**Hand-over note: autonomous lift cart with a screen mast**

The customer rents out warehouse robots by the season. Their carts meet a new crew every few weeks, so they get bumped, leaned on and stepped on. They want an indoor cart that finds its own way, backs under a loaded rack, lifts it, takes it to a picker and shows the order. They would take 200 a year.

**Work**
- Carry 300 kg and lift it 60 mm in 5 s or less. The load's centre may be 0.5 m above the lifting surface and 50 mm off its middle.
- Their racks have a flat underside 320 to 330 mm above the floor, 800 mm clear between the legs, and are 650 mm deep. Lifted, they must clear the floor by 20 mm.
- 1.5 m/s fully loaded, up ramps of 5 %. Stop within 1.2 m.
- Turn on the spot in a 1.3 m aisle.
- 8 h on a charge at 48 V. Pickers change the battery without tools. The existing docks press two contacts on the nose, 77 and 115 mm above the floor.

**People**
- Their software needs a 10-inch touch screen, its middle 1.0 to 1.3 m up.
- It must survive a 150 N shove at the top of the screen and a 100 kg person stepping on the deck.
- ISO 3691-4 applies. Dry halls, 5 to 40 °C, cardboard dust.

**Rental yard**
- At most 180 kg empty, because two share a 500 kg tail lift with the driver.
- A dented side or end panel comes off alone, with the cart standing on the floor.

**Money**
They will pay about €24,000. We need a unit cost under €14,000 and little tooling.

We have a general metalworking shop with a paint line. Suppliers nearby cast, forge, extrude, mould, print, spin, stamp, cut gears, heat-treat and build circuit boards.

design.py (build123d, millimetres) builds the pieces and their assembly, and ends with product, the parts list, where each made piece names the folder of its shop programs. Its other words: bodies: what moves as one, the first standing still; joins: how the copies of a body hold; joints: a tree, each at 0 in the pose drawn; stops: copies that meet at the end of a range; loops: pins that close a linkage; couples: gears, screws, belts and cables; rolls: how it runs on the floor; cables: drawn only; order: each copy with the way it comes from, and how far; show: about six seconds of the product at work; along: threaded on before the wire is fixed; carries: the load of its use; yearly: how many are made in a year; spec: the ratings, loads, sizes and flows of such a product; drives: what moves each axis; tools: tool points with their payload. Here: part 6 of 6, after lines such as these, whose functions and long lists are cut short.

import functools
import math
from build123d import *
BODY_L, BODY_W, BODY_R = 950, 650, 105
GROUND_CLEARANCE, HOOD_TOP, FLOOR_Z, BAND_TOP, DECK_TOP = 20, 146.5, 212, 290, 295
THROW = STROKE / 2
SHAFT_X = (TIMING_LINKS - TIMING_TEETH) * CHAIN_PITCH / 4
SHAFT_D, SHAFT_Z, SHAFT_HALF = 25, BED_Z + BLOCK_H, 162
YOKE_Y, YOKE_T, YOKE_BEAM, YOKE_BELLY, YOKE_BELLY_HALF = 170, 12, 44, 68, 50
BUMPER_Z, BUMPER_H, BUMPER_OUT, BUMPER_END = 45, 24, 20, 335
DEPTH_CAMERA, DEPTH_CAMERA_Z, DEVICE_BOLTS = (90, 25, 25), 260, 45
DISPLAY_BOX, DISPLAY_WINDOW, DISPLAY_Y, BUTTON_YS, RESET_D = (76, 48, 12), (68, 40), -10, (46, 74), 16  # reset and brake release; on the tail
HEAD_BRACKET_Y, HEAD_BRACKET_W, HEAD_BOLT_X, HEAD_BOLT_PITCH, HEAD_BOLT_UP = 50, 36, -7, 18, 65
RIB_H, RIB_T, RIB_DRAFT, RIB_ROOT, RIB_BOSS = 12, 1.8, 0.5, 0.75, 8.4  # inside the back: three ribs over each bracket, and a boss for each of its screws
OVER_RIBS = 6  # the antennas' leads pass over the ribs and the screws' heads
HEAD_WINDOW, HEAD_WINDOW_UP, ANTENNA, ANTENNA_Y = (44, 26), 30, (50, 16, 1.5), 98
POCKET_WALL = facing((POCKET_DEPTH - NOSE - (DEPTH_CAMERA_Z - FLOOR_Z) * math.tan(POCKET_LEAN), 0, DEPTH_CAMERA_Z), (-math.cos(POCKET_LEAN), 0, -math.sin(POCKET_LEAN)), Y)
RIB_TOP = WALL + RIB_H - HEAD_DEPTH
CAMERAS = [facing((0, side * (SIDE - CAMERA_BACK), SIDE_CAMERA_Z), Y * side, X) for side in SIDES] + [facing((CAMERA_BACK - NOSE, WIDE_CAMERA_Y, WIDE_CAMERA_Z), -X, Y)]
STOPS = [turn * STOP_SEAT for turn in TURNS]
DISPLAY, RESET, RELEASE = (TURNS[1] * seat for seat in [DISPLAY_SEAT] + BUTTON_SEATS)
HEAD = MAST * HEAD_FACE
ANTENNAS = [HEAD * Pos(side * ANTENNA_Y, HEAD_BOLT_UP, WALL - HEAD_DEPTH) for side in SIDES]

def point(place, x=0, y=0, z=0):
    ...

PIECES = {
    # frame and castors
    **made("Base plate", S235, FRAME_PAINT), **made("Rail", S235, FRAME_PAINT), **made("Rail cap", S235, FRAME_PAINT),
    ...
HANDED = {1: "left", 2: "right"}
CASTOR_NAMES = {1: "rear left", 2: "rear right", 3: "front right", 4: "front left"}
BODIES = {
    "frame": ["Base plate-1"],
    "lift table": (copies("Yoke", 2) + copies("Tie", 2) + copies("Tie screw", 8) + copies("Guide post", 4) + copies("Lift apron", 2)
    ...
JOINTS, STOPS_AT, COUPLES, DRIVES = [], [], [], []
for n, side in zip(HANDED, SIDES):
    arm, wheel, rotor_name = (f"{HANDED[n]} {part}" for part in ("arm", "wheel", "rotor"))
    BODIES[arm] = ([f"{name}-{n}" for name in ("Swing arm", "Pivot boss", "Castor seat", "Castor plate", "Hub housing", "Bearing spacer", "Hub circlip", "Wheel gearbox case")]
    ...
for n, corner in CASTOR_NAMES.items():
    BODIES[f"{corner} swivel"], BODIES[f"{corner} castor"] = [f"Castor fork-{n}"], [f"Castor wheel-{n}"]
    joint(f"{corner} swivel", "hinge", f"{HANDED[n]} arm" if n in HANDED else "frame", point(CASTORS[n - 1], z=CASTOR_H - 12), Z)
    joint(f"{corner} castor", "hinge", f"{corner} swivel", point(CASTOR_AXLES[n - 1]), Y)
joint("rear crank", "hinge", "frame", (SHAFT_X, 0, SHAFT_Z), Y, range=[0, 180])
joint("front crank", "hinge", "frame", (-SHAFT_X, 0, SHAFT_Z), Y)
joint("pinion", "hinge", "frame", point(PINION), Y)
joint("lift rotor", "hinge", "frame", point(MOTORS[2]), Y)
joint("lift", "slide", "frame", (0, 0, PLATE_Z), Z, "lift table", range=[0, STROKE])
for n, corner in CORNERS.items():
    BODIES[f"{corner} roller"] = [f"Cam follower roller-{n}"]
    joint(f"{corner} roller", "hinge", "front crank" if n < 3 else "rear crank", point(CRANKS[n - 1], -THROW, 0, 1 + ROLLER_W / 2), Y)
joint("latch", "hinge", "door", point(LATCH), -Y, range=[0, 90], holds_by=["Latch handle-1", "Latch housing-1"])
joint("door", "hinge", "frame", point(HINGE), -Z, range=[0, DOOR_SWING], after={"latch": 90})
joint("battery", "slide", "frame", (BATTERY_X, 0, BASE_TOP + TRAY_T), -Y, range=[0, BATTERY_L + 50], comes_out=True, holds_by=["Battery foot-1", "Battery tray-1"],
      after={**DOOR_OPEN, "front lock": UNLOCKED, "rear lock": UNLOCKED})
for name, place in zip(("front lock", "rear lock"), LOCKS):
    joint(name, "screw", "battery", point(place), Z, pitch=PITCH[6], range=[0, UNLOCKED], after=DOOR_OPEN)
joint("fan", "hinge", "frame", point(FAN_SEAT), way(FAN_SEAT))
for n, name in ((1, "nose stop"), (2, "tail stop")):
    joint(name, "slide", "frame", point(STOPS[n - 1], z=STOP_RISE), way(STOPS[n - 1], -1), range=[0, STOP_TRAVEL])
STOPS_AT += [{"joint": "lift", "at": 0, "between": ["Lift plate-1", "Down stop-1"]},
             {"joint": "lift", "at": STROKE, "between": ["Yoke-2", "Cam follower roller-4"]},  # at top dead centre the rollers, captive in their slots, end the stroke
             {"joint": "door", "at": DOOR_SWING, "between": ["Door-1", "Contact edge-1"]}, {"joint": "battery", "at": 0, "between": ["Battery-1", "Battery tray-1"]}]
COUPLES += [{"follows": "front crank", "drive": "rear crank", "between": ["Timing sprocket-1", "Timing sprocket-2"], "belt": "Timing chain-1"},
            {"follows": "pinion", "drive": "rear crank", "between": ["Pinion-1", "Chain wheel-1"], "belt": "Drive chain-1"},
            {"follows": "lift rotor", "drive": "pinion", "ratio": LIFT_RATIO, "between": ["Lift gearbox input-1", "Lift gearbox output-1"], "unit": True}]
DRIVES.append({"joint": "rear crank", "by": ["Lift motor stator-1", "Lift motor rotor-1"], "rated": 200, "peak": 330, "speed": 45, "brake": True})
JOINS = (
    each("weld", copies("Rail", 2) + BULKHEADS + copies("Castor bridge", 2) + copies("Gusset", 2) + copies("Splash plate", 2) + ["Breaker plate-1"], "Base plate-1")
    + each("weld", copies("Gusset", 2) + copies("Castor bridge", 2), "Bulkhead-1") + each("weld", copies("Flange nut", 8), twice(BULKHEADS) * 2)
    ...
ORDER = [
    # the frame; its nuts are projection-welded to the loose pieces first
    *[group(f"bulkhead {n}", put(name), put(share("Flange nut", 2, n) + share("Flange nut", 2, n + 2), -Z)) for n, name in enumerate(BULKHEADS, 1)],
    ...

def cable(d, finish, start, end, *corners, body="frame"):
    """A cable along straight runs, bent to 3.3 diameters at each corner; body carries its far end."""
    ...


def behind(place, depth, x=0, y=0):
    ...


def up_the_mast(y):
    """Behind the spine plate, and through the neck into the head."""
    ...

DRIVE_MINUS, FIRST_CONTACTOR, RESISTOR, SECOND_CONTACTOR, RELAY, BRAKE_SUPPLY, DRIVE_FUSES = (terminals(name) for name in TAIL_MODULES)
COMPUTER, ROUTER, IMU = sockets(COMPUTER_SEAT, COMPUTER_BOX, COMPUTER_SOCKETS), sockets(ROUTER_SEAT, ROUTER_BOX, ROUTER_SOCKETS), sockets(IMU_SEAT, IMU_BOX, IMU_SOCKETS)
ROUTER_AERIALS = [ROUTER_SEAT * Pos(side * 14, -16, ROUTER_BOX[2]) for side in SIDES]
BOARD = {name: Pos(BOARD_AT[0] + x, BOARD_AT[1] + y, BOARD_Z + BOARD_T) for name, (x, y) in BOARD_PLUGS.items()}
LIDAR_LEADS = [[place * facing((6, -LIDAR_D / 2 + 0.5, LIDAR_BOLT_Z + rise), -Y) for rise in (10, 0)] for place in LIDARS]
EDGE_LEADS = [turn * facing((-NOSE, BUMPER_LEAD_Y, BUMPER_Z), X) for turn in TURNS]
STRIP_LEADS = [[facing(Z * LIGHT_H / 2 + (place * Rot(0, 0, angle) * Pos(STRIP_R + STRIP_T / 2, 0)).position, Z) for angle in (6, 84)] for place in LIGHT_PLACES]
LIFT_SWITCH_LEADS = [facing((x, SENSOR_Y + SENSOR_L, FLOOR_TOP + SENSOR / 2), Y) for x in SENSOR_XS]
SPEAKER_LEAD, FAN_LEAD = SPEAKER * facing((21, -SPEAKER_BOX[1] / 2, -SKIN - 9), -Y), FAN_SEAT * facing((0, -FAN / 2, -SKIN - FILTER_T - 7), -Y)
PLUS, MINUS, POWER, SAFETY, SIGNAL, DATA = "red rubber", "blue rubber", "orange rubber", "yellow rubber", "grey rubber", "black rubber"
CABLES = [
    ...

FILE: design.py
    cable(2, DATA, ROUTER_AERIALS[0], ANTENNAS[0] * Pos(12, 0, ANTENNA[2]),  # right antenna
          (62, 70, 192), (45, 70, 192), (45, 70, 156), (-366, 70, 156), (-366, 70, 204), (-366, 12, 204), (-366, 12, 231), (-411, 12, 231), *up_the_mast(12),
          point(HEAD, -24, HEAD_BOLT_UP, RIB_TOP + OVER_RIBS), point(ANTENNAS[0], 12, 0, RIB_H + OVER_RIBS)),
    cable(2, DATA, ROUTER_AERIALS[1], ANTENNAS[1] * Pos(-12, 0, ANTENNA[2]),  # left antenna
          (90, 70, 201), (-105, 70, 201), (-105, 70, 159), (-363, 70, 159), (-363, 70, 198), (-363, 9, 198), (-363, 9, 231), (-411, 9, 231), (-411, -12, 231),
          *up_the_mast(-12), point(HEAD, 24, HEAD_BOLT_UP, RIB_TOP + OVER_RIBS), point(ANTENNAS[1], -12, 0, RIB_H + OVER_RIBS)),
    cable(3, SIGNAL, BOARD["computer"], COMPUTER[5], (-78, 66, 204), (-38, 44, 216)),  # CAN, board to computer
    cable(4, DATA, ROUTER[1], COMPUTER[13], (64, 105, 212), (53, 44, 216)),  # router to computer
    cable(3, DATA, IMU[0], COMPUTER[12], (96, -5, 204), (44, 44, 214)),  # inertial unit
    cable(4, DATA, LIDAR_LEADS[0][0], ROUTER[2],  # nose scanner, data
          (-336, -235, 265), (-336, -190, 265), (-360, -167, 265), (-360, -24, 265), (-360, -24, 156), (-360, 60, 156), (-105, 60, 156), (-105, 60, 201), (102, 60, 201),
          (102, 105, 201), (73, 105, 201)),
    cable(4, DATA, LIDAR_LEADS[1][0], ROUTER[4],  # tail scanner, data
          (336, 235, 265), (336, 213, 265), (336, 201, 261), (336, 180, 261), (366, 180, 261), (366, 3, 261), (366, 3, 147), (145, 3, 147), (122, 3, 171), (84, 3, 171),
          (84, 29, 171), (84, 52, 195), (84, 69, 195), (88, 81, 195), (88, 105, 195)),
    cable(4, DATA, behind(CAMERAS[0], 0), COMPUTER[10],  # left camera
          (0, -270, 249), (26, -270, 249), (49, -270, 225), (384, -270, 225), (384, -15, 225), (354, -15, 225), (354, -15, 153), (166, -15, 153), (155, -12, 153),
          (140, -12, 153), (121, -12, 171), (69, -12, 171), (69, 39, 171), (69, 39, 192), (69, 44, 204), (69, 44, 225), (21, 44, 225)),
    cable(4, DATA, behind(CAMERAS[1], 0), COMPUTER[8],  # right camera
          (0, 270, 249), (-26, 270, 249), (-49, 270, 225), (-354, 270, 225), (-354, 133, 225), (-354, 110, 252), (-354, 0, 252), (-354, 0, 159), (-138, 0, 159),
          (-138, 0, 258), (-138, 36, 258), (-74, 36, 258), (-61, 44, 258), (-12, 44, 258), (-12, 44, 235), (-2, 44, 218)),
    cable(4, DATA, behind(CAMERAS[2], 0), COMPUTER[4],  # wide camera
          (-360, 121, 253), (-360, 6, 253), (-360, 6, 159), (-159, 6, 159), (-159, 39, 159), (-159, 39, 252), (-75, 39, 252), (-63, 44, 252), (-42, 44, 252), (-42, 44, 231),
          (-47, 44, 219)),
    cable(4, DATA, behind(POCKET_WALL, DEPTH_CAMERA[2]), COMPUTER[3],  # depth camera
          (-420, 0, 274), (-420, -33, 274), (-420, -33, 234), (-420, 24, 234), (-354, 24, 234), (-354, 24, 147), (-354, 54, 147), (-162, 54, 147), (-162, 54, 173),
          (-162, 44, 190), (-162, 44, 249), (-66, 44, 249), (-66, 44, 228), (-61, 44, 216)),
    cable(3, SIGNAL, SPEAKER_LEAD, COMPUTER[7],  # loudspeaker
          (-314, -192, 126), (-375, -192, 126), (-375, -24, 126), (-375, -24, 150), (-339, -24, 150), (-339, 39, 150), (-153, 39, 150), (-153, 39, 246), (-15, 39, 246),
          (-15, 39, 229), (-15, 44, 218)),
    cable(5, SAFETY, LIDAR_LEADS[0][1], RELAY[1][5],  # nose scanner: 24 V, safety outputs and field select
          (-334, -235, 255), (-308, -235, 225), (360, -235, 225), (360, -139, 225), (360, -122, 234), (360, -24, 234), (360, -24, 177), (360, -60, 177), (360, -60, 138),
          (403, -60, 138), (428, -32, 138), (462, -32, 138), (462, -32, 104), (401, -32, 104), (388, -32, 110)),
    cable(5, SAFETY, LIDAR_LEADS[1][1], RELAY[1][1],  # tail scanner, likewise
          (330, 235, 255), (330, 189, 255), (366, 189, 255), (366, 9, 255), (366, 9, 135), (391, 9, 135), (404, 4, 135), (435, 4, 135), (435, 4, 99), (408, 4, 99),
          (390, 4, 110)),
    cable(4, SAFETY, behind(STOPS[0], 47), RELAY[0][4],  # nose stop button
          (-363, -113, 255), (-363, -30, 255), (-363, -30, 147), (134, -30, 147), (145, -33, 147), (357, -33, 147), (375, -33, 132), (435, -33, 132), (435, -3, 132),
          (435, -3, 92), (435, -22, 70), (435, -22, 42)),
    cable(4, SAFETY, behind(STOPS[1], 47), RELAY[1][0],  # tail stop button
          (366, 113, 255), (366, 113, 225), (366, 18, 225), (366, 18, 141), (387, 18, 141), (399, 14, 141), (420, 14, 141), (420, 14, 105), (399, 14, 105), (387, 14, 110)),
    cable(3, SAFETY, EDGE_LEADS[0], RELAY[1][7],  # nose contact edge
          (-459, 125, 45), (-443, 125, 30), (-339, 125, 30), (-339, 125, 123), (-339, -3, 123), (-339, -3, 147), (348, -3, 147), (366, -3, 126), (392, -3, 126),
          (409, -3, 110), (435, -3, 110), (435, -33, 110), (409, -33, 110), (392, -50, 110)),
    cable(3, SAFETY, EDGE_LEADS[1], RELAY[0][3], (447, -125, 45), (447, -18, 45), (415, -18, 45), (404, -14, 45), (394, -14, 45), (386, -14, 42)),  # tail contact edge
    cable(3, SAFETY, behind(RESET, 22), RELAY[1][6],  # reset button
          (366, -46, 255), (366, -21, 255), (366, -21, 198), (366, -40, 180), (366, -40, 141), (414, -40, 141), (414, -40, 114), (397, -40, 114), (386, -40, 110)),
    cable(4, SIGNAL, behind(DISPLAY, DISPLAY_BOX[2]), BOARD["display"],  # display
          (445, 10, 255), (428, -3, 255), (366, -3, 255), (366, -3, 186), (318, -3, 186), (318, 90, 186), (318, 90, 156), (123, 90, 156), (123, 126, 156), (72, 126, 156),
          (60, 130, 156), (39, 130, 156), (39, 130, 192), (10, 130, 192)),
    cable(3, SIGNAL, LIFT_SWITCH_LEADS[0], BOARD["lift down"],  # lift switch, down
          (0, 237, 229), (-17, 237, 229), (-28, 237, 225), (-333, 237, 225), (-333, 237, 258), (-357, 237, 258), (-357, -18, 258), (-357, -18, 159), (-108, -18, 159),
          (-108, -18, 204), (-108, 66, 204), (-90, 66, 204), (-78, 66, 210), (-54, 66, 210), (-54, 66, 193), (-50, 66, 182)),
    cable(3, SIGNAL, LIFT_SWITCH_LEADS[1], BOARD["lift up"],  # lift switch, up
          (148, 237, 229), (164, 237, 229), (175, 237, 225), (348, 237, 225), (348, 174, 225), (378, 174, 225), (378, 18, 225), (354, 18, 225), (354, 18, 198), (354, 0, 180),
          (354, 0, 150), (141, 0, 150), (141, 0, 219), (-9, 0, 219), (-9, 28, 219), (-22, 44, 219), (-22, 66, 219)),
    cable(3, SIGNAL, FAN_LEAD, BOARD["fan"], (330, 174, 135), (330, 204, 135), (306, 204, 135), (306, 204, 207), (-24, 204, 207), (-24, 130, 207)),  # fan
    cable(3, SIGNAL, BOARD["nose lights"], STRIP_LEADS[1][1],  # right nose light
          (-62, 130, 189), (-62, 75, 189), (-150, 75, 189), (-150, 75, 141), (-435, 75, 141), (-435, 294, 141), (-406, 294, 141), (-395, 297, 141), (-378, 297, 141)),
    cable(3, SIGNAL, STRIP_LEADS[1][0], STRIP_LEADS[0][0], (-447, 228, 133), (-447, -228, 133)),  # on to the left nose light
    cable(3, SIGNAL, BOARD["tail lights"], STRIP_LEADS[2][1],  # right tail light
          (-42, 130, 189), (-42, 216, 189), (294, 216, 189), (294, 216, 141), (423, 216, 141), (423, 300, 141), (406, 300, 141), (398, 297, 141), (378, 297, 141)),
    cable(3, SIGNAL, STRIP_LEADS[2][0], STRIP_LEADS[3][0], (447, 228, 133), (447, -228, 133)),  # on to the left tail light
]

product = {
    "name": "Autonomous lift cart with screen mast",
    "yearly": 200,
    "pieces": PIECES,
    "bodies": BODIES,
    "joins": JOINS,
    "joints": JOINTS,
    "stops": STOPS_AT,
    "loops": [{"between": ["lift table", "rear right roller"], "type": "slot", "at": [SHAFT_X, YOKE_Y, SHAFT_Z - THROW], "axis": [0, 1, 0], "along": [1, 0, 0]}],
    "couples": COUPLES,
    "rolls": {"along": [-1, 0, 0], "wheels": [[f"{side} wheel", f"Tread-{n}"] for n, side in HANDED.items()] + [[f"{corner} castor", f"Castor wheel-{n}"] for n, corner in CASTOR_NAMES.items()]},
    "drives": DRIVES,
    "tools": [{"on": "Lift plate mat-1", "at": [0, 0, DECK_TOP], "payload_kg": 300}],
    "carries": [{"on": ["Lift plate mat-1"], "newtons": 3000}],
    # Supply rails:
    #   48 V, 60 A from the battery, which has its own fuse, on 10 mm2 through the 50 A breaker to the plus block, and back from the minus block.
    #   48 V, 20 A rated and 34 A in a loaded start, from the plus block through two contactors in series to the drive fuse block, and back from the drive minus block,
    #     on 6 mm2. The second contactor closes 0.5 s after the first, when the 22 ohm resistor across it has charged the drives with 2.2 A.
    #     From these two blocks each drive has its own pair, and none carries another's current: each wheel drive (10 A rated, 17 A in that start)
    #     a 20 A fuse and 4 mm2, the lift drive (5 A) a 10 A fuse and 1.5 mm2.
    #   48 V, 30 A from the charging pads through both poles of the charge contactor and the 40 A breaker to the blocks, each pole on 6 mm2.
    #     The pads are dead until the board closes that contactor, and the board reads its mirror contact.
    #   48 V, 10 A behind the control breaker and the main switch feeds both converters, on 1.5 mm2.
    #   24 V, 5 A: safety relay with contactor coils, scanners and brakes; brake supply; interface board (2 A) with lights, fan, lift switches,
    #     the charge contactor's coil, and the logic of the drives and encoders, which stays on through every stop.
    #   12 V, 10 A: computer, router and screen. 5 V comes by USB to cameras, reader and inertial unit, and from the board to the display.
    # Each wheel motor (11 A rated, 33 A peak, 1.5 mm2) and the lift motor (6 A rated, 9 A peak, 0.75 mm2) has its own drive;
    # its 24 V brake shares the motor's cable, its encoder has a second one.
    # Stop buttons, contact edges and scanners are wired in two channels to the safety relay. It first has the drives brake with their motors
    # (stop category 1: 1.5 m/s2, 1.4 m from 2 m/s) and watches the ramp; at standstill, or if the ramp fails, it drops safe torque off and the brakes close.
    # Stop buttons and edges then open both contactors too; a scanner leaves them closed.
    # The relay reads both wheel encoders through the drives and switches the scanners' fields by speed and direction; the computer may ask
    # for the docking field, which the relay grants under 0.15 m/s, where the contact edges are enough.
    # While the release button on the tail is held, the brake supply opens both wheel brakes, also with a flat battery or a pressed edge.
    # The lift's brake stays shut, so that no load drops.
    # Cables that are not PLUS or MINUS carry their own return, but for the two pad leads, one pole each. Their plugs, and the ties that hold them to ducts and frame, are not drawn
    "cables": CABLES,
    "order": ORDER,
    "show": [{"move": {"roll": 400}, "seconds": 1.2}, {"move": {"rear crank": 180}, "seconds": 2}, {"move": {"roll": 0}, "seconds": 1.2}, {"move": {"rear crank": 0}, "seconds": 2}],
    "spec": {"size": [None, BODY_W + 2 * BUMPER_OUT, 1232], "grams": 140000, "volts": 48, "run_hours": 8},
}
